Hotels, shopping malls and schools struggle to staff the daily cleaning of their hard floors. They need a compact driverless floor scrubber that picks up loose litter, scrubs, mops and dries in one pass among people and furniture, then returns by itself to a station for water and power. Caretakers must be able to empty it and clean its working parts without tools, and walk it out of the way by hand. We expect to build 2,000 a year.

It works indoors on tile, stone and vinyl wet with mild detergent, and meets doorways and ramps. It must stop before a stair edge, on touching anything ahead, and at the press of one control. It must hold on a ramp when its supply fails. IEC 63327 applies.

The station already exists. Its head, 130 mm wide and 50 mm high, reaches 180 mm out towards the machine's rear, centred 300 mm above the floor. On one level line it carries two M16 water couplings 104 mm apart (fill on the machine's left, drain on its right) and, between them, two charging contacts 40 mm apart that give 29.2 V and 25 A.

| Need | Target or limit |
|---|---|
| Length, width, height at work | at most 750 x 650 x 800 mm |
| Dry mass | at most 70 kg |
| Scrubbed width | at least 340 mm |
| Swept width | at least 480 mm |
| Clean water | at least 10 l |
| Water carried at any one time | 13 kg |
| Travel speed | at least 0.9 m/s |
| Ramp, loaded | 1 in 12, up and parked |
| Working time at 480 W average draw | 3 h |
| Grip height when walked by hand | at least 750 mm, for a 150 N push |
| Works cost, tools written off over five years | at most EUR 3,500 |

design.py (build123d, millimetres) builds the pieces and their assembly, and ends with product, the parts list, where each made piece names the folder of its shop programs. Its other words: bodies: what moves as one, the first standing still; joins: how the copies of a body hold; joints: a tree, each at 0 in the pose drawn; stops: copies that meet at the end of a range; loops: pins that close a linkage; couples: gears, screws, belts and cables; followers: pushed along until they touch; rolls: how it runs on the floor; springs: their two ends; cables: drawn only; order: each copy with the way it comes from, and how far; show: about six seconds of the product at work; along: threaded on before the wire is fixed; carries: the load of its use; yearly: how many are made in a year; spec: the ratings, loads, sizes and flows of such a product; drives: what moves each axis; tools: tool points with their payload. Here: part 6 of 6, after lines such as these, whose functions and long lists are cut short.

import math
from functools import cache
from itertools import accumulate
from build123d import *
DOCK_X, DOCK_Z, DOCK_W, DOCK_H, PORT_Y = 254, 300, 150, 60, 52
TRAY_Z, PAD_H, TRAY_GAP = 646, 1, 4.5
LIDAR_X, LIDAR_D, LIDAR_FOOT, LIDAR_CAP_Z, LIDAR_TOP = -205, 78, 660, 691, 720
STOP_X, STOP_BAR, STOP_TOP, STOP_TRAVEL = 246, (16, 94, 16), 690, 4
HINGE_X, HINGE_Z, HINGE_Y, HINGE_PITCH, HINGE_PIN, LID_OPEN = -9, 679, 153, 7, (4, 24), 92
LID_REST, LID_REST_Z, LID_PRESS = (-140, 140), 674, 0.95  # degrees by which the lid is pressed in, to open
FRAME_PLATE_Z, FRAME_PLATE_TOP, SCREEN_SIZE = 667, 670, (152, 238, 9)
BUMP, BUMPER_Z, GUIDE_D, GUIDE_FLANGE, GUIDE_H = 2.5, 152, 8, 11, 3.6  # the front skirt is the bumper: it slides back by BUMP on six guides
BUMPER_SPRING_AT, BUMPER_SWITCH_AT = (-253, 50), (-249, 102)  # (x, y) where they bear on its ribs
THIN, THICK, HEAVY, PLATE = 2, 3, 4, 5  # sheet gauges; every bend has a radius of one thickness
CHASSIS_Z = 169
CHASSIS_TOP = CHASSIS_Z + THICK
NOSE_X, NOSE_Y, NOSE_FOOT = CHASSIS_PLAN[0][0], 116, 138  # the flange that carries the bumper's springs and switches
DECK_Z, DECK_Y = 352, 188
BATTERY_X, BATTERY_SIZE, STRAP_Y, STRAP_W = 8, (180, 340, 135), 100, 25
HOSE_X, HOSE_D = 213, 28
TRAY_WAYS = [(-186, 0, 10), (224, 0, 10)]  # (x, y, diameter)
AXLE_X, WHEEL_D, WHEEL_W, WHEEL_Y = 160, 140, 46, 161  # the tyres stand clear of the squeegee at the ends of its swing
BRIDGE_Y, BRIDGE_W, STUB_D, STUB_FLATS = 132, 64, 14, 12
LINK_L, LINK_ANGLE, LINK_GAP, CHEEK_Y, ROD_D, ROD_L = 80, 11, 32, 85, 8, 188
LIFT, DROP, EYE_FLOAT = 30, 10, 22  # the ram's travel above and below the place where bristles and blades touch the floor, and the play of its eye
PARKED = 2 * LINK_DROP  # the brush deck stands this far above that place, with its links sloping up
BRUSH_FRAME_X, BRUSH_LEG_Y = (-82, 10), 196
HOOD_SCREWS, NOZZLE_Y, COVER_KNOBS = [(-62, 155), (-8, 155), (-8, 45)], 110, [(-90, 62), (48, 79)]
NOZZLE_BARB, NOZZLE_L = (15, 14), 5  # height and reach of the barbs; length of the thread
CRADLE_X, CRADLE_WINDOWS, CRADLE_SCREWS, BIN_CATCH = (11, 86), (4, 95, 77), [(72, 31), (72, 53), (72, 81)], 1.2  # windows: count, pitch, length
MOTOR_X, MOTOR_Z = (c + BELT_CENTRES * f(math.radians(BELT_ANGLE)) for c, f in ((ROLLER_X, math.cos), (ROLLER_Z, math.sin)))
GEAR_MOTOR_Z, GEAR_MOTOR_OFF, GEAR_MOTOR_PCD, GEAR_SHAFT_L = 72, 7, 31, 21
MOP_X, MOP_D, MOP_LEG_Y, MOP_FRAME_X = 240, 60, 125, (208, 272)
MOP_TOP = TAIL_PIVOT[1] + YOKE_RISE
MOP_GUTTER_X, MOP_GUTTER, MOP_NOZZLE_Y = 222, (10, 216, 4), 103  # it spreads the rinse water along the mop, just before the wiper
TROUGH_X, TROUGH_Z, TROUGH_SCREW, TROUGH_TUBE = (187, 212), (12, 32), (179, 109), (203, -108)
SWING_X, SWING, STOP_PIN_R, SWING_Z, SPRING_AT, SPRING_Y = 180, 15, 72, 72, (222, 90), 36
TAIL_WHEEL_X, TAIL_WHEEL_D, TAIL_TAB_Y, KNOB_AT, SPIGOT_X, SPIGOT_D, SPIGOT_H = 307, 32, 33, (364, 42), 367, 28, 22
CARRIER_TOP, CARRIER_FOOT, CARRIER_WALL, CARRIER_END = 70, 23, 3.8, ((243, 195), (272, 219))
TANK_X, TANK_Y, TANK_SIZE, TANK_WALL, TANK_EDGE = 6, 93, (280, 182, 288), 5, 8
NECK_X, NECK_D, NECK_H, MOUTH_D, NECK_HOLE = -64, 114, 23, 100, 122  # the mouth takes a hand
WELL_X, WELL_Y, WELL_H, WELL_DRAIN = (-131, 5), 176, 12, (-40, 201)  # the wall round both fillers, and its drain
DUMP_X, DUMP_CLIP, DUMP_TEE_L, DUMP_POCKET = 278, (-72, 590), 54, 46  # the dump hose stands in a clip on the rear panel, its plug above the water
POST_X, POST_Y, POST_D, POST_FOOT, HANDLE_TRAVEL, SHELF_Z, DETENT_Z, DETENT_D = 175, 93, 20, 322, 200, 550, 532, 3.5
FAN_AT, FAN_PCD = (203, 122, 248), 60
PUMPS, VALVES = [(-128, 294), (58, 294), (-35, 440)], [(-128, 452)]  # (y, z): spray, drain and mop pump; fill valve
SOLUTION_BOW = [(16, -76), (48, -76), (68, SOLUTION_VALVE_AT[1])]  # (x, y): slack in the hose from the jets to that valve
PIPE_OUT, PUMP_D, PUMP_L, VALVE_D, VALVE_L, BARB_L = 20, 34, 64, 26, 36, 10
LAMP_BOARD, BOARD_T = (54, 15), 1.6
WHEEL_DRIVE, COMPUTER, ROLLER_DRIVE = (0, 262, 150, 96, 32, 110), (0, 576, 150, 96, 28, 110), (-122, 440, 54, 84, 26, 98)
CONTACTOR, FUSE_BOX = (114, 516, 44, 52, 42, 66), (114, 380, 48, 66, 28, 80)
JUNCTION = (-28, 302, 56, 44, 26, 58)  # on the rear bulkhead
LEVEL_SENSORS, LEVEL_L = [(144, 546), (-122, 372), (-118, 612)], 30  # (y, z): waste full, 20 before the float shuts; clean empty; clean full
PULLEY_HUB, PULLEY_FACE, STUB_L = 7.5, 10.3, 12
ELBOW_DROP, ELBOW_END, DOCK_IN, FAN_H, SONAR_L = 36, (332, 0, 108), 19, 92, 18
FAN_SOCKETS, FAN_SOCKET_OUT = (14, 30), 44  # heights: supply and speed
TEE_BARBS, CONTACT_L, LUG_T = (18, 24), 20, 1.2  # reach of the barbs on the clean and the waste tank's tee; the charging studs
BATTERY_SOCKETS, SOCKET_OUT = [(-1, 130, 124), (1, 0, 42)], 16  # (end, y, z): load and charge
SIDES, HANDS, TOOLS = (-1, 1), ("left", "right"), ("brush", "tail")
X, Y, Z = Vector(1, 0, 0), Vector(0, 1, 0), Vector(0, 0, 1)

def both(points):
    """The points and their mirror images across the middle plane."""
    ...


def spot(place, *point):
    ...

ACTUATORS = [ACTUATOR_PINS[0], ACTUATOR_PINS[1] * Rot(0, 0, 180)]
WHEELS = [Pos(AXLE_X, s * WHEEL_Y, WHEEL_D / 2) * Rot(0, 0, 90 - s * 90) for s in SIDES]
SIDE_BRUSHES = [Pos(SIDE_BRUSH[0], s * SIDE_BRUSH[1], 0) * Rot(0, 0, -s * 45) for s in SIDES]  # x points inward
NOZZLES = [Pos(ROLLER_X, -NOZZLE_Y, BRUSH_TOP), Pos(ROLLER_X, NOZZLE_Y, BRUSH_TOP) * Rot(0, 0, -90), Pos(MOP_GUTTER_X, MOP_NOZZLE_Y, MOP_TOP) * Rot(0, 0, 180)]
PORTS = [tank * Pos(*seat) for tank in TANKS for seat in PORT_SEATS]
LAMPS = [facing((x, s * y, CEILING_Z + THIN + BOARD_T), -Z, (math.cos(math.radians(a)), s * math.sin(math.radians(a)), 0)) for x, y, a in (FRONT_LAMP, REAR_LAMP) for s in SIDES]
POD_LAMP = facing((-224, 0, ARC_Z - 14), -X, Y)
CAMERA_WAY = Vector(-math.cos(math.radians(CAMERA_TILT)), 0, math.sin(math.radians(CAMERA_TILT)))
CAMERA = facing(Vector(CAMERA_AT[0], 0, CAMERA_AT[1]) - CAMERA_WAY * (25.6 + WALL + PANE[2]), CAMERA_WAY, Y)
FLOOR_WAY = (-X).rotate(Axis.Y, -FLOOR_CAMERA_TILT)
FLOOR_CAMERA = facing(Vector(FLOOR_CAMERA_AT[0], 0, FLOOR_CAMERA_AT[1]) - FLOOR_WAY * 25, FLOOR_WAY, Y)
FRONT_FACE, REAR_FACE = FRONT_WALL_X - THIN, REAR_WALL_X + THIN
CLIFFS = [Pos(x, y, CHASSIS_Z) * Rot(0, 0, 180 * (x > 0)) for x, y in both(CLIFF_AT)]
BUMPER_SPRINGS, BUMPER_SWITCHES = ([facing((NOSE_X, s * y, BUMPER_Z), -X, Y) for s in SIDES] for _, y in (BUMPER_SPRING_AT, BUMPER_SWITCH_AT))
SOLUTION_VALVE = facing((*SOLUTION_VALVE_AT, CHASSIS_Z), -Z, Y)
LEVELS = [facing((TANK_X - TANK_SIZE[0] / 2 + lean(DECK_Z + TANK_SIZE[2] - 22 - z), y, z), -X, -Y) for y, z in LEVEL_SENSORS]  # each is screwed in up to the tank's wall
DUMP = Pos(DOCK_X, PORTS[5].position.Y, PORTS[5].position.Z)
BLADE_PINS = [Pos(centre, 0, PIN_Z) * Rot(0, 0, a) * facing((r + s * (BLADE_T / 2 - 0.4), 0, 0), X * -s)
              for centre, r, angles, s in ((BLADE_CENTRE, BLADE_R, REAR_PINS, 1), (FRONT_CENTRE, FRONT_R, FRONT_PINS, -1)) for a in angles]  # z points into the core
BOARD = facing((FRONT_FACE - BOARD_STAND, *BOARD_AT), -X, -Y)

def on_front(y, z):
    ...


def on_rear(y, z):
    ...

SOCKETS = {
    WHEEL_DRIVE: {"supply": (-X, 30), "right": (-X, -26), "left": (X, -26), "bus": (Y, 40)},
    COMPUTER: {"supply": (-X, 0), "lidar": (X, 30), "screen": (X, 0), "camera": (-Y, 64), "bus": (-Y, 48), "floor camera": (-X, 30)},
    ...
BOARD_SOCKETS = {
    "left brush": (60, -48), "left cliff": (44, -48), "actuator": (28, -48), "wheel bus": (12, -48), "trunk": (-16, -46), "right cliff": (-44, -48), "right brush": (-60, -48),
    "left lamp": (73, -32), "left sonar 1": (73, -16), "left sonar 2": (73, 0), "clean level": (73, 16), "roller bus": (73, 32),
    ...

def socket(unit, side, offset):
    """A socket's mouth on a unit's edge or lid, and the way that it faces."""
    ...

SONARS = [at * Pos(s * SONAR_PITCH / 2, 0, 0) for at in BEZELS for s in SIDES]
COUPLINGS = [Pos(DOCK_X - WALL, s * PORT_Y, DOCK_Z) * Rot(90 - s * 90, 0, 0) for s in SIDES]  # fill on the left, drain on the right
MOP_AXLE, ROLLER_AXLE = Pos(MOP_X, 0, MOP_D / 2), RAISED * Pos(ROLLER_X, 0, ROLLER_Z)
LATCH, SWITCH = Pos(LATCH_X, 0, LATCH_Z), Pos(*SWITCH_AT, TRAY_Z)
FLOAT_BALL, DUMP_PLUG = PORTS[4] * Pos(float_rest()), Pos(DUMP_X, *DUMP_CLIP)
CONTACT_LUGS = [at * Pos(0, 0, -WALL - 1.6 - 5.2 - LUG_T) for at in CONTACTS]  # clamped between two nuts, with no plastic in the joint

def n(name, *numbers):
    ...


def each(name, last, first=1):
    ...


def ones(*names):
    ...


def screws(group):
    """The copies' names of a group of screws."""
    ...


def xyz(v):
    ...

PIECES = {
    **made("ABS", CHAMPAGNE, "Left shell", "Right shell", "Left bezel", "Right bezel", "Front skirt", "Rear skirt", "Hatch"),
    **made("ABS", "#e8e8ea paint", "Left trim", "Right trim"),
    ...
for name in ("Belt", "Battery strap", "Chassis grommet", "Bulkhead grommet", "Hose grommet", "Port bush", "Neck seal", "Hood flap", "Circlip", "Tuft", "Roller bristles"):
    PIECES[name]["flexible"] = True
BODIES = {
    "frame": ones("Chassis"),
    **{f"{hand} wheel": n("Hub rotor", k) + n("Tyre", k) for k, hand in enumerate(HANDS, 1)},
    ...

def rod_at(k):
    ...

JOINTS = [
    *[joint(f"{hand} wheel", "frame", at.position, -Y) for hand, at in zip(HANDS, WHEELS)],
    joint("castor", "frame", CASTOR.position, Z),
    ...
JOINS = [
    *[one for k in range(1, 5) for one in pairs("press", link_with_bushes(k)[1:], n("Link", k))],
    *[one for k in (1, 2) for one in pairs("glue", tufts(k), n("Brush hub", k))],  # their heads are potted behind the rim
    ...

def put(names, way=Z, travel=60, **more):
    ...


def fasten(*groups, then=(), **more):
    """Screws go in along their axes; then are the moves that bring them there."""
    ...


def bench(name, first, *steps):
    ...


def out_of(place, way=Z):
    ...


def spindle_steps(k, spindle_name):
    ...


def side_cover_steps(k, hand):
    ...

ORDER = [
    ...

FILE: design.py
    put("@tower", Z, 140), *fasten("front bulkhead", then=[Z * 40 - X * 30]), *fasten("rear bulkhead", then=[Z * 40 + X * 10]),
    put(each("Actuator pin", 2), Y, 26), put(each("Actuator nut", 2), -Y, 12),
    *[step for k in (1, 2, 3) for step in (bench(f"level {k}", f"Level sensor-{k}", put(f"Sensor back nut-{k}", X, 12)), put(f"@level {k}", X, 30))], put(each("Sensor nut", 3), -X, 28),
    put(n("Tank pad", 1, 2), X, 20), put(n("Tank pad", 3, 4), -X, 20),
    put(ones("Wheel drive", "Computer", "Roller drive", "Contactor", "Fuse box", "Cleaning board"), -X, 40), *fasten("front units", then=[X * -40, Z * 15]), *fasten("board"),
    bench("camera", "Camera bracket-1", put("Depth camera-1", CAMERA_WAY, 20), *fasten("camera")), put("@camera", -X),
    bench("floor camera", "Floor camera bracket-1", put("Depth camera-2", FLOOR_WAY, 20), *fasten("floor camera")), {"put": ["@floor camera"], "path": [[-36, 0, 0], [0, 0, 14], [-90, 0, 0]]}, *fasten("camera bracket"),
    bench("shelf", "Guide shelf-1", put(n("Post bush", 1, 2), -Z, 20)), put("@shelf", X), *fasten("shelf"),
    put(each("Pump", 3) + ones("Fill valve"), X), *fasten("pumps"), put("Junction box-1", X), *fasten("junction"),
    bench("fan", "Fan bracket-1", put(ones("Fan case", "Fan impeller"), Z, 20), *fasten("fan")),
    put("Exhaust duct-1", Z, 45), {"put": ["@fan"], "path": [[0, 0, 8], [20, 0, 0], [0, 0, 45], [120, 0, 0]]}, *fasten("fan bracket"),
    put(each("Tank", 2), Z, 300), put(each("Port bush", 6), X, 25), put(each("Port plug", 2) + each("Tank elbow", 2) + ones("Tank tee", "Dump tee"), X, 50),
    *[{"put": names, "path": [[-16, 0, 0], [NECK_X + 16 - at.position.X + reach, TANK_Y - at.position.Y + aside, 0], [0, 0, 160]]}  # by hand, through the mouth
      for names, at, reach, aside in ((ones("Inlet elbow"), PORTS[3], 38, 8), (ones("Float cage", "Float ball"), PORTS[4], 46, 0))],
    bench("tray", "Top tray-1", put(ones("Latch barrel", "Latch plunger"), Z, 45), put(ones("Main switch", "Main rocker"), Z, 25), put(ones("Stop switch", "Stop plunger"), Z, 20), *fasten("stop switch")), put("@tray"), *fasten("tray", "rear tray"), put(each("Neck seal", 2), Z, 25), put(each("Tank cap", 2), Z, 20),
    bench("lidar", "Lidar bracket-1", put(ones("Lidar base", "Lidar head"), Z, 20), *fasten("lidar"), put("Collar-1"), *fasten("collar")), put("@lidar"), *fasten("lidar bracket"),
    bench("front panel", "Front panel-1", put(each("Camera pane", 2), X, 20), put("Lamp board-5", -X, 20), *fasten("pod lamp"), bench("pod", "Pod-1", put("Light arc-1", X, 20)), put("@pod", -X), *fasten("pod")),
    {"put": ["Battery-1"], "path": [[0, 0, 39], [0, 420, 0]]}, {"put": each("Battery strap", 2), "in_place": "threaded"},  # the battery is changed behind the right cover
    put("@front panel", -X, 120), *fasten("front hem"), *side_cover_steps(1, "left"), *side_cover_steps(2, "right"), *fasten("lugs", "rear lugs"),
    bench("lid", "Lid-1", put("Latch strike-1", -Z, 6)), put("@lid"), *[{"put": n("Lid pin", k), "path": [[0, -26 * s, 0], [80, 0, 0]]} for k, s in enumerate(SIDES, 1)],
    bench("handle", "Handle plate-1", put(each("Handle post", 2), -Z, 20), put("Frame foot-1", -Z, 360), bench("screen", "Frame top-1", put("Touchscreen-1", -Z, 20)), put("@screen", Z, 30), *fasten("frame")),
    put("@handle", Z, 380), *fasten("post stops", then=[X * 90 + Y * 20]), put(ones("Detent body", "Detent ball"), X, 16), put(ones("Lock body", "Lock pin"), X, 16),
    bench("rear panel", "Rear panel-1", put(each("Dock coupling", 2), -X, 20), put(each("Coupling nut", 2) + each("Charging contact", 2), X, 20),
          *[put(names, -X, 20) for names in (each("Contact washer", 2), n("Contact nut", 1, 2), each("Contact lug", 2), each("Contact spring washer", 2), n("Contact nut", 3, 4))],
          put("Dump elbow-1", X, 30), put("Dump nut-1", -X, 24), put("Dump clip-1", X, 10), *fasten("dump clip"), put("Dump plug-1", Z, 40)),
    put("@rear panel", X, 80), *fasten("rear hem"), put("Stop bar-1", Z, 20), put("Lock knob-1", X, 14),  # the panel's slotted lugs slide under their screws
    bench("squeegee", "Squeegee core-1", put(each("Core insert", 2), Z, 12), *[put(f"Blade pin-{k}", out_of(at, -Z), 8) for k, at in enumerate(BLADE_PINS, 1)],
          *[{"put": ones(blade), "in_place": "wound"} for blade in ("Rear blade", "Front blade")],  # each blade is laid round the core, hole by hole
          put("Squeegee carrier-1", Z, 70), *fasten("carrier"), put("Squeegee elbow-1", Z, 25)),
    {"put": ["Mop sleeve-1"], "in_place": "wound"}, put("@squeegee", X, 160), put(each("Squeegee knob", 2), Z, 18),
    # roller and bin go in last, through the hatch, with the deck raised
    put(ones("Roller core", "Roller bristles"), Y, 460),
    bench("roller cover", "Roller cover-1", spindle_steps(1, "Idle spindle-1"), put("@spindle 1", -Y, 20), *fasten("idle housing")), put("@roller cover", Y, 110), put(each("Cover knob", 2), Y, 60),
    {"put": ["Debris bin-1"], "path": [[0, 0, BIN_CATCH + 0.2], [0, 470, 0]]},
    bench("hatch", "Hatch-1", put(each("Hatch magnet", 2), -Y, 5)), put("@hatch", Y, 30),
]


# ---------------------------------------------------------------- cables and hoses
BEND = 3.3  # radius of a cable's bends, in diameters
POWER, SIGNAL, WATER, AIR = "black rubber", "#8a8f96 plastic", "#7fb6d9 plastic", "#3c3c3c rubber"


def port(place, point=(0, 0, 0), way=Z):
    """Where a cable ends, and the way in which it leaves."""
    return spot(place, *point), out_of(place, way)


def on_unit(unit, name):
    return port((on_rear if unit == JUNCTION else on_front)(*unit[:2]), *socket(unit, *SOCKETS[unit][name]))


def on_board(name):
    return port(BOARD, (*BOARD_SOCKETS[name], BOARD_T))


def on_battery(k, aside=0):
    end, y, z = BATTERY_SOCKETS[k]
    return Vector(BATTERY_X + end * (BATTERY_SIZE[0] / 2 + 6), y + aside, CHASSIS_TOP + z), X * end


def on_pump(at, barb=0):
    """The socket of a pump or valve, or its upper (1) or lower (-1) barb."""
    d, length = (PUMP_D, PUMP_L) if at in PUMPS else (VALVE_D, VALVE_L)
    return port(on_rear(*at), (0, barb * (length / 2 + BARB_L), PIPE_OUT), Y * barb) if barb else port(on_rear(*at), (0, 0, PIPE_OUT + d / 2 + 4))


def on_tee(k, barb):
    return Vector(REAR_FACE + PIPE_OUT, PORTS[3 * k + 2].position.Y, PORTS[2].position.Z + TEE_BARBS[k] * barb), Z * barb


def on_nozzle(k, way):
    return port(NOZZLES[k], Z * NOZZLE_BARB[0] + way * NOZZLE_BARB[1], way)


def cable(d, finish, start, end, *legs, on="frame", rise=PARKED):
    """A cable of straight legs and round bends, from one port to another. A leg is an axis and the place on it to run to,
    a bare axis to run level with the end, a length to run straight out of the start, or a point. A body's name says what carries the bends that follow.
    Places on the brush deck are given rise below where it is parked."""
    corners, bodies = [start[0]], [on]
    for leg in legs:
        if isinstance(leg, str):
            on = leg
            continue
        here, leg = corners[-1], (leg, leg.dot(end[0])) if isinstance(leg, Vector) else leg
        corners.append(here + start[1] * leg if isinstance(leg, int) else Vector(leg) if len(leg) == 3 else here + leg[0] * (leg[1] - leg[0].dot(here)))
        bodies.append(on)
    through = [[bodies[0], *start]]
    for before, here, after, body in zip(corners, corners[1:], corners[2:] + [end[0]], bodies[1:]):
        a, b = (here - before).normalized(), (after - here).normalized()
        half, r = math.radians(a.get_angle(b)) / 2, BEND * d
        enter, leave = (here + way * r * math.tan(half) for way in (-a, b))
        through.append([through[-1][0] if (enter - through[-1][1]).length < 2 * d else body, enter, a])  # a short straight is stiff, so the bend takes the motion
        if half > 0.01:
            through += [[body, here + (b - a).normalized() * (r / math.cos(half) - r), (a + b).normalized()], [body, leave, b]]
    return {"d": d, "finish": finish, "through": [[body, xyz(at + Z * rise * (body == "brush deck")), xyz(way)] for body, at, way in (*through, [on, end[0], -end[1]])]}


HUB_LEADS = [port(at, (0, BRIDGE_Y - WHEEL_Y - 15, 0), -Y) for at in WHEELS]
FAN_LEADS = [port(Pos(*FAN_AT), (0, -FAN_SOCKET_OUT, z), -Y) for z in FAN_SOCKETS]
ACTUATOR_LEADS = [port(at, (0, 41, -27), Y) for at in ACTUATORS]
SIDE_LEADS = [port(at, (GEAR_MOTOR_OFF, 0, GEAR_MOTOR_Z + 57.5)) for at in SIDE_BRUSHES]
LAMP_LEADS = [port(at, (0, -2, 0), -Z) for at in (*LAMPS, POD_LAMP)]
SONAR_LEADS = [port(at, (0, 0, -SONAR_L), -Z) for at in SONARS]
CLIFF_LEADS = [port(at, (8, 0, -10), X) for at in CLIFFS]
BUMPER_LEADS = [port(at, (0, 0, -THICK - 20), -Z) for at in BUMPER_SWITCHES]
LEVEL_LEADS = [port(at, (0, 0, LEVEL_L)) for at in LEVELS]
CONTACT_LEADS = [port(at, (18, 0, LUG_T / 2), X) for at in CONTACT_LUGS]
DOCK_BARBS = [port(at, (-DOCK_IN, 0, -18), -Z) for at in COUPLINGS]
ELBOW_MOUTHS = [(Vector(HOSE_X, at.position.Y, at.position.Z - ELBOW_DROP), -Z) for at in PORTS[3:5]]
ROLLER_LEAD = port(Pos(MOTOR_X, 71 - BRUSH_LEG_Y, MOTOR_Z) * Rot(0, -45, 0), (0, 0, 28.5))
MOP_LEAD = port(MOP_AXLE, (7, MOP_LEG_Y - 5, 0), X)
PICK_UP = port(PORTS[2], (-STUB_L, 0, 0), -X), (Vector(PORTS[2].position.X - 100, PORTS[2].position.Y, DECK_Z + TANK_WALL + 4), X)
SOLUTION_BARBS = [port(SOLUTION_VALVE, (0, s * (VALVE_L / 2 + BARB_L), PIPE_OUT), Y * s) for s in SIDES]  # outlet and inlet
SPRAY_PUMP, DRAIN_PUMP, MOP_PUMP = PUMPS

# Rails
#   25.6 V, 40 A fuse, 4 mm2: battery to contactor, behind which each branch has its fuse. Its coil lies in series with the stop switch, so the stop bar cuts all drives.
#     wheel drive, 2 x 15 A (30 A peak): both hub motors, their encoders and their brakes (0.4 A each, two cores of the motor's lead).
#     roller drive, 10 A: roller motor and its Hall sensors
#     fan, 8.3 A, 15 A fuse: its own driver; its speed comes from the cleaning board through the junction box
#     cleaning board, 7.5 A fuse: bridges for both lifts (0.5 A each, self-locking), switches for the side brushes (0.3 A each),
#       mop (0.9 A), three pumps (0.4 A each) and fill valve (0.2 A), each behind a resettable fuse that a stall trips;
#       the solution valve (0.2 A) opens with the spray pump; the trunk carries those at the rear to the junction box
#   25.6 V, 5 A fuse, through the main switch: computer (1 A), and through the contactor's loop-through the board's logic, lamps (0.1 A) and coil (0.1 A)
#   5 V, 3 A from the computer's USB ports: lidar, two depth cameras, touchscreen
#   5 V, 0.5 A from the cleaning board: four sonars, four cliff sensors (the rear pair by the trunk), three level sensors.
#     An open bumper switch or a cliff signal makes the board stop the wheels and drop the contactor; after that or the stop bar, a reset on the screen restarts.
#     The floor camera sees steps and low obstacles in time for 1 m/s; where it sees no floor ahead, and in reverse, the limit is 0.3 m/s, which stops in 40 mm
#   29.2 V, 25 A from the dock: charging contacts to the battery's protection board
#   CAN: computer, cleaning board, wheel drive, roller drive
CABLES = [
    # supply
    cable(8, POWER, on_battery(0), on_unit(FUSE_BOX, "battery"), X),
    cable(8, POWER, on_unit(FUSE_BOX, "out"), on_unit(CONTACTOR, "in")),
    cable(6, POWER, on_unit(CONTACTOR, "wheels"), on_unit(WHEEL_DRIVE, "supply"), (Z, 456), (X, -200), (Y, 152), X, Z),
    cable(5, POWER, on_unit(CONTACTOR, "roller"), on_unit(ROLLER_DRIVE, "supply"), (Z, 566), (X, -192), Y, X),
    cable(5, POWER, on_unit(CONTACTOR, "board"), on_board("supply"), (Y, 36), (X, -192), Y, Z),
    cable(5, POWER, on_unit(CONTACTOR, "fan"), FAN_LEADS[0], (Z, 566), (X, -192), (Z, 352), (Y, 192), (X, 178), (Z, 232), (Y, 100), (203, 60, 224), Z),
    cable(4, POWER, on_unit(FUSE_BOX, "computer"), on_unit(COMPUTER, "supply"), (Z, 326), (X, -186), (Y, 136), Z, X),
    cable(4, POWER, port(SWITCH, (0, 3.5, -22), -Z), on_unit(FUSE_BOX, "switch"), (Z, 458), X, Y),
    cable(4.5, "#b02020 plastic", CONTACT_LEADS[0], on_battery(1, -5), Z, (X, 196), (172, -5, 214)),
    cable(4.5, POWER, CONTACT_LEADS[1], on_battery(1, 5), Z, (X, 196), (172, 5, 214)),
    # motors, pumps and valve
    cable(7, POWER, on_board("trunk"), port(on_rear(*JUNCTION[:2]), (0, 0, -10), -Z), (X, -184), Z, (Y, -190), (X, 110), Y),
    cable(6, POWER, ROLLER_LEAD, on_unit(ROLLER_DRIVE, "motor"), 17, "frame", (-112, -146, 147), (Z, 214), (Y, -190), (X, -214), Y, X, on="brush deck"),
    cable(6, POWER, HUB_LEADS[0], on_unit(WHEEL_DRIVE, "left"), (Y, -96), (Z, 138), (X, 22), (Y, -178), (X, -180), (Y, -134), Z, (Y, -62), (X, -224), (Y, -106), X),
    cable(6, POWER, HUB_LEADS[1], on_unit(WHEEL_DRIVE, "right"), (Y, 96), (X, 92), (Z, 162), (Y, 152), (X, -120), Z, (Y, 198), (X, -202), (Y, 112), X),
    cable(4, POWER, MOP_LEAD, on_unit(JUNCTION, "mop"), (X, 276), "frame", (Z, 146), (213, 76, 146), (Z, 220), X, Y, on="tail deck"),
    cable(3, POWER, ACTUATOR_LEADS[0], on_board("actuator"), (Y, 112), (Z, 220), (X, -176), Y, Z),
    cable(3, POWER, ACTUATOR_LEADS[1], on_unit(JUNCTION, "actuator"), (Y, -98), (X, 214), (Z, 204), X, Y),
    cable(3, POWER, SIDE_LEADS[0], on_board("left brush"), (Z, 144), (Y, -128), (Z, 168), (X, -176), (Z, 208), Y, Z),
    cable(3, POWER, SIDE_LEADS[1], on_board("right brush"), (Z, 144), (Y, 128), (Z, 168), (X, -176), (Z, 226), Y, Z),
    cable(3, POWER, on_pump(SPRAY_PUMP), on_unit(JUNCTION, "spray pump"), (X, 206), (Y, -78), (Z, 270), X, Z),
    cable(3, POWER, on_pump(DRAIN_PUMP), on_unit(JUNCTION, "drain pump"), (X, 206), (Z, 270), (Y, 18), Z, X),
    cable(3, POWER, on_pump(MOP_PUMP), on_unit(JUNCTION, "mop pump"), (X, 216), (Z, 348), (X, 192), Y, X),
    cable(3, POWER, on_pump(VALVES[0]), on_unit(JUNCTION, "valve"), (X, 202), Y, (Z, 404), X),
    cable(3, POWER, port(SOLUTION_VALVE, (0, 0, PIPE_OUT + VALVE_D / 2 + 4)), on_unit(JUNCTION, "solution valve"), (Z, 120), (160, -122, 120), (X, 196), (218, -108, 140), (Z, 184), (210, -82, 200), (210, -64, 226), (205, -40, 264), Z),
    cable(3, SIGNAL, FAN_LEADS[1], on_unit(JUNCTION, "fan"), (Y, 64), Z, (Y, 38), X),
    # data
    cable(4, SIGNAL, (Vector(POST_X, -POST_Y, FRAME_PLATE_TOP), -Z), on_unit(COMPUTER, "screen"), (Z, 300), (X, 208), "frame", (Z, 460), (Z, 516), (Y, -130), (X, 174), (Y, -204), (X, -156), (Y, -158), (X, -184), Z, X, on="handle"),  # the loop under the post pays out as the handle rises
    cable(4, SIGNAL, (Vector(*TRAY_WAYS[0][:2], LIDAR_FOOT), -Z), on_unit(COMPUTER, "lidar"), 30, Z, (Y, -96), X),
    cable(4, SIGNAL, port(CAMERA, (-50, 0, 12.5), -X), on_unit(COMPUTER, "camera"), Y, X),
    cable(4, SIGNAL, port(FLOOR_CAMERA, (50, 0, 12.5), X), on_unit(COMPUTER, "floor camera"), (Y, 108), Z, X),
    cable(3, SIGNAL, on_unit(COMPUTER, "bus"), on_board("computer bus"), (Z, 476), (X, -180), (Y, -80), Z, Y),
    cable(3, SIGNAL, on_unit(WHEEL_DRIVE, "bus"), on_board("wheel bus"), (Z, 328), (X, -180), Z, Y),
    cable(3, SIGNAL, on_unit(ROLLER_DRIVE, "bus"), on_board("roller bus"), (Z, 500), (X, -180), Z, Y),
    # stop switch and sensors
    cable(3, SIGNAL, (Vector(STOP_X - 8, 0, TRAY_Z + 11), -X), on_unit(JUNCTION, "stop"), (X, TRAY_WAYS[1][0]), (Z, 510), (Y, -50), Z, (X, 192), (Y, -74), X),
    cable(3, SIGNAL, SONAR_LEADS[0], on_board("left sonar 1"), 16, Z, Y),
    cable(3, SIGNAL, SONAR_LEADS[1], on_board("left sonar 2"), 16, Z, Y),
    cable(3, SIGNAL, SONAR_LEADS[2], on_board("right sonar 1"), 16, Y, Z),
    cable(3, SIGNAL, SONAR_LEADS[3], on_board("right sonar 2"), 16, Z, Y),
    cable(3, SIGNAL, CLIFF_LEADS[0], on_board("left cliff"), (X, -192), (Z, 202), Y, Z),
    cable(3, SIGNAL, CLIFF_LEADS[1], on_board("right cliff"), (X, -190), (Z, 188), Y, Z),
    cable(3, SIGNAL, CLIFF_LEADS[2], on_unit(JUNCTION, "left cliff"), (X, 194), (Y, -101), (X, 214), (Z, 180), (213, -76, 192), (211, -56, 218), (206, -26, 256), Z),
    cable(3, SIGNAL, CLIFF_LEADS[3], on_unit(JUNCTION, "right cliff"), (X, 197), (Y, 110), (206, 68, 159), (Z, 196), (194, 30, 230), Z, Y),
    *[cable(3, SIGNAL, lead, on_board(f"{hand} bumper"), (X, -204), (-184, s * 122, BUMPER_Z), (Z, 181), (-200, s * 100, 184), (Y, s * 52), Z, (-172, s * 62, 361)) for lead, hand, s in zip(BUMPER_LEADS, HANDS, SIDES)],
    cable(3, SIGNAL, LEVEL_LEADS[0], on_board("waste level"), (X, -176), Z, Y),
    cable(3, SIGNAL, LEVEL_LEADS[1], on_board("clean level"), (X, -178), Z, Y),
    cable(3, SIGNAL, LEVEL_LEADS[2], on_board("clean full"), (X, -186), Z, Y),
    # lamps
    cable(2.5, POWER, LAMP_LEADS[0], on_board("left lamp"), (Z, 230), Y, Z),
    cable(2.5, POWER, LAMP_LEADS[1], on_board("right lamp"), (Z, 250), (X, -172), Z, Y),
    cable(2.5, POWER, LAMP_LEADS[2], on_unit(JUNCTION, "left lamp"), (Z, 248), (Y, -72), Z, X),
    cable(2.5, POWER, LAMP_LEADS[3], on_unit(JUNCTION, "right lamp"), (Z, 224), (232, 146, 224), (Y, 90), (216, 38, 246), X, Z),
    cable(2.5, POWER, LAMP_LEADS[4], on_board("pod lamp"), (X, -202), (Z, 594), (X, -176), (Y, -62), (Z, 470), Y, Z),
    # water; the spray pump runs in pulses. Each hose end lies over its barb, with a clip
    cable(8, WATER, on_tee(0, 1), on_pump(VALVES[0], -1)),
    cable(8, WATER, on_tee(0, -1), on_pump(SPRAY_PUMP, 1)),
    cable(8, WATER, on_pump(MOP_PUMP, 1), on_tee(1, 1), 30, Y),
    cable(8, WATER, on_tee(1, -1), on_pump(DRAIN_PUMP, 1)),
    cable(8, WATER, *PICK_UP, 15, xyz(PICK_UP[1][0] + X * 20)),  # pick-up tube on the clean tank's floor
    cable(10, WATER, (Vector(*WELL_DRAIN, TRAY_Z - 16), -Z), (Vector(-107, 143, CHASSIS_Z), Z), (Z, 460), (-107, WELL_DRAIN[1], 380), (Z, 290), (-107, 143, 220)),  # from the well to the floor
    cable(28, AIR, port(PORTS[5], (DUMP_TEE_L, 0, 0), X), port(DUMP, (-22, 0, 0), -X)),
    cable(28, AIR, port(DUMP, (DUMP_X - DOCK_X, -ELBOW_DROP, 0), -Y), port(DUMP_PLUG, (0, 0, -18), -Z), Y),  # dump hose
    cable(6, WATER, on_nozzle(0, Y), on_nozzle(1, X), on="brush deck"),

    cable(6, WATER, on_nozzle(1, Y), on_nozzle(2, X), "frame", (130, NOZZLE_Y, 131), "tail deck", (188, MOP_NOZZLE_Y, MOP_TOP + NOZZLE_BARB[0]), on="brush deck"),
    cable(8, WATER, (Vector(*TROUGH_TUBE, TROUGH_Z[0] + 6), Z), on_pump(MOP_PUMP, -1), 60, "frame", (Z, 205), (216, TROUGH_TUBE[1], 262), Y, (Z, 310), (REAR_FACE + PIPE_OUT, MOP_PUMP[0], 366), on="tail deck"),
    cable(8, WATER, DOCK_BARBS[0], on_pump(VALVES[0], 1), (Z, 508), Y, X),
    cable(8, WATER, DOCK_BARBS[1], on_pump(DRAIN_PUMP, -1), 60, (REAR_FACE + PIPE_OUT, DRAIN_PUMP[0], 222)),
    cable(6, WATER, (on_nozzle(0, X)[0] + Z * PARKED, X), SOLUTION_BARBS[0], 18, "frame", *[(x, y, CHASSIS_Z - PIPE_OUT) for x, y in SOLUTION_BOW], on="brush deck", rise=0),  # the bow pays out as the deck drops
    cable(6, WATER, SOLUTION_BARBS[1], on_pump(SPRAY_PUMP, -1), 20, (211, -116, CHASSIS_Z - PIPE_OUT), (Z, 194), (REAR_FACE + PIPE_OUT, SPRAY_PUMP[0], 226)),
    # air: squeegee, waste tank, fan
    cable(28, AIR, (Vector(ELBOW_END), -X), ELBOW_MOUTHS[0], "frame", (X, HOSE_X), (Z, 450), (HOSE_X, ELBOW_MOUTHS[0][0].Y, 534), on="squeegee"),
    cable(28, AIR, ELBOW_MOUTHS[1], (Vector(FAN_AT) + Z * FAN_H, Z), 60, (*FAN_AT[:2], 400)),
]

product = {
    "name": "Autonomous floor scrubber",
    "yearly": 2000,
    "pieces": PIECES,
    "bodies": BODIES,
    "joins": JOINS,
    "joints": JOINTS,
    "loops": [{"between": [f"{tool} {part}", f"{tool} deck"], "at": xyz(Vector(rod_at(2 * k + 5)) + Y * y), "axis": [0, 1, 0]} for k, tool in enumerate(TOOLS) for part, y in (("upper link", 0), ("ram", ACTUATORS[k].position.Y))],
    "couples": [{"follows": "roller rotor", "drive": "roller", "between": ones("Motor pulley", "Roller pulley"), "belt": "Belt-1"}],
    "followers": [
        {"joint": "left detent", "between": ones("Detent ball", "Handle post"), "toward": -1},
        {"joint": "handle lock", "between": ["Lock pin-1", "Handle post-2"], "toward": 1},
        *[{"joint": f"{hand} bumper switch", "between": n("Bumper plunger", k) + ones("Front skirt"), "toward": -1} for k, hand in enumerate(HANDS, 1)],
        {"joint": "lid latch", "between": ones("Latch plunger", "Latch strike"), "toward": 1},
    ],
    "stops": [
        *[{"joint": "squeegee swing", "at": s * SWING, "between": ones("Swing arm", "Swing stop")} for s in SIDES],
        *[{"joint": "bumper", "at": end, "between": ["Front skirt-1", "Bumper guide-5"]} for end in (0, BUMP)],
        {"joint": "handle", "at": 0, "between": ones("Frame foot", "Top tray")},
        {"joint": "handle", "at": HANDLE_TRAVEL, "between": [screws("post stops")[0], "Post bush-1"]},
        *[{"joint": "lid", "at": angle, "between": ones("Lid", "Top tray")} for angle in (-LID_PRESS, LID_OPEN)],
        *[{"joint": "stop bar", "at": end, "between": ones("Stop plunger", "Stop switch")} for end in (0, STOP_TRAVEL)],
    ],
    "springs": [{"copy": f"Centring spring-{k}", "from": ["tail deck", [SPRING_AT[0], s * (CHEEK_Y - THICK), SPRING_AT[1]]], "to": ["squeegee", [SPRING_AT[0], s * SPRING_Y, SPRING_AT[1]]]} for k, s in enumerate(SIDES, 1)]
    + [{"copy": f"Bumper spring-{k}", "from": ["frame", [NOSE_X, y, BUMPER_Z]], "to": ["bumper", [x, y, BUMPER_Z]]} for k, (x, y) in enumerate(both([BUMPER_SPRING_AT]), 1)],
    "rolls": {"along": [-1, 0, 0], "wheels": [[f"{hand} {wheel}", f"{tread}-{k}"] for wheel, tread in (("wheel", "Tyre"), ("castor wheel", "Castor wheel")) for k, hand in enumerate(HANDS, 1)]},
    "drives": [
        *[{"joint": f"{hand} wheel", "by": n("Hub stator", k) + n("Hub rotor", k), "rated": 15, "peak": 23, "speed": 816, "brake": True} for k, hand in enumerate(HANDS, 1)],
        *[{"joint": f"{hand} side brush", "by": n("Side motor", k) + n("Side shaft", k), "rated": 0.35, "peak": 1, "speed": 600} for k, hand in enumerate(HANDS, 1)],
        *[{"joint": f"{tool} lift", "by": n("Actuator case", k) + n("Actuator ram", k), "rated": 300, "peak": 400, "speed": 10, "brake": True} for k, tool in enumerate(TOOLS, 1)],
        {"joint": "roller", "by": ones("Roller motor", "Roller rotor"), "rated": 1.2, "peak": 2.4, "speed": 5400},
        {"joint": "mop", "by": ones("Mop stator", "Mop drum"), "rated": 1.2, "peak": 2.4, "speed": 600},
        {"joint": "lidar", "by": ones("Lidar base", "Lidar head"), "rated": 0.005, "peak": 0.01, "speed": 3600},
        {"joint": "fan", "by": ones("Fan case", "Fan impeller"), "rated": 0.05, "peak": 0.08, "speed": 180000},
    ],
    "tools": [{"on": "Tank deck-1", "at": [TANK_X, 0, DECK_Z + 140], "payload_kg": 13}],
    "carries": [{"on": ["Tank deck-1"], "newtons": 250}],
    "cables": CABLES,
    "order": ORDER,
    "show": [
        {"move": {"tail lift": LIFT, "lidar": 360}, "seconds": 0.8},
        {"light": True, "move": {"roll": 150, "castor": 180, "lidar": 720}, "seconds": 0.8},
        {"move": {"brush lift": -PARKED, "tail lift": 0, "lidar": 1080}, "seconds": 0.8},
        {"move": {"roll": 700, "roller": 2160, "mop": 720, "left side brush": 720, "right side brush": 720, "fan": 3600, "lidar": 2160, "squeegee swing": 10}, "seconds": 2.4, "steady": True},
        {"move": {"brush lift": 0, "handle": HANDLE_TRAVEL, "lid": 80, "squeegee swing": 0}, "seconds": 1.2},
    ],
    "spec": {"grams": 66000, "volts": 25.6, "watts": 480, "run_hours": 3, "flows": [
        {"of": "air", "in": [SPIGOT_X, 0, CARRIER_FOOT + 10], "out": xyz(Vector(ELBOW_END) + X * 3), "bore": 20},
        {"of": "air", "in": xyz(ELBOW_MOUTHS[0][0] + Z * 3), "out": xyz(ELBOW_MOUTHS[1][0] + Z * 3), "bore": 20},
        {"of": "water", "in": [TANK_X, TANK_Y, DECK_Z + 100], "out": xyz(spot(PORTS[5], DUMP_TEE_L - 3, 0, 0)), "bore": 20},
        {"of": "water", "in": [TANK_X, -TANK_Y, DECK_Z + 100], "out": xyz(on_tee(0, -1)[0] + Z * 3), "bore": 5}]},
}
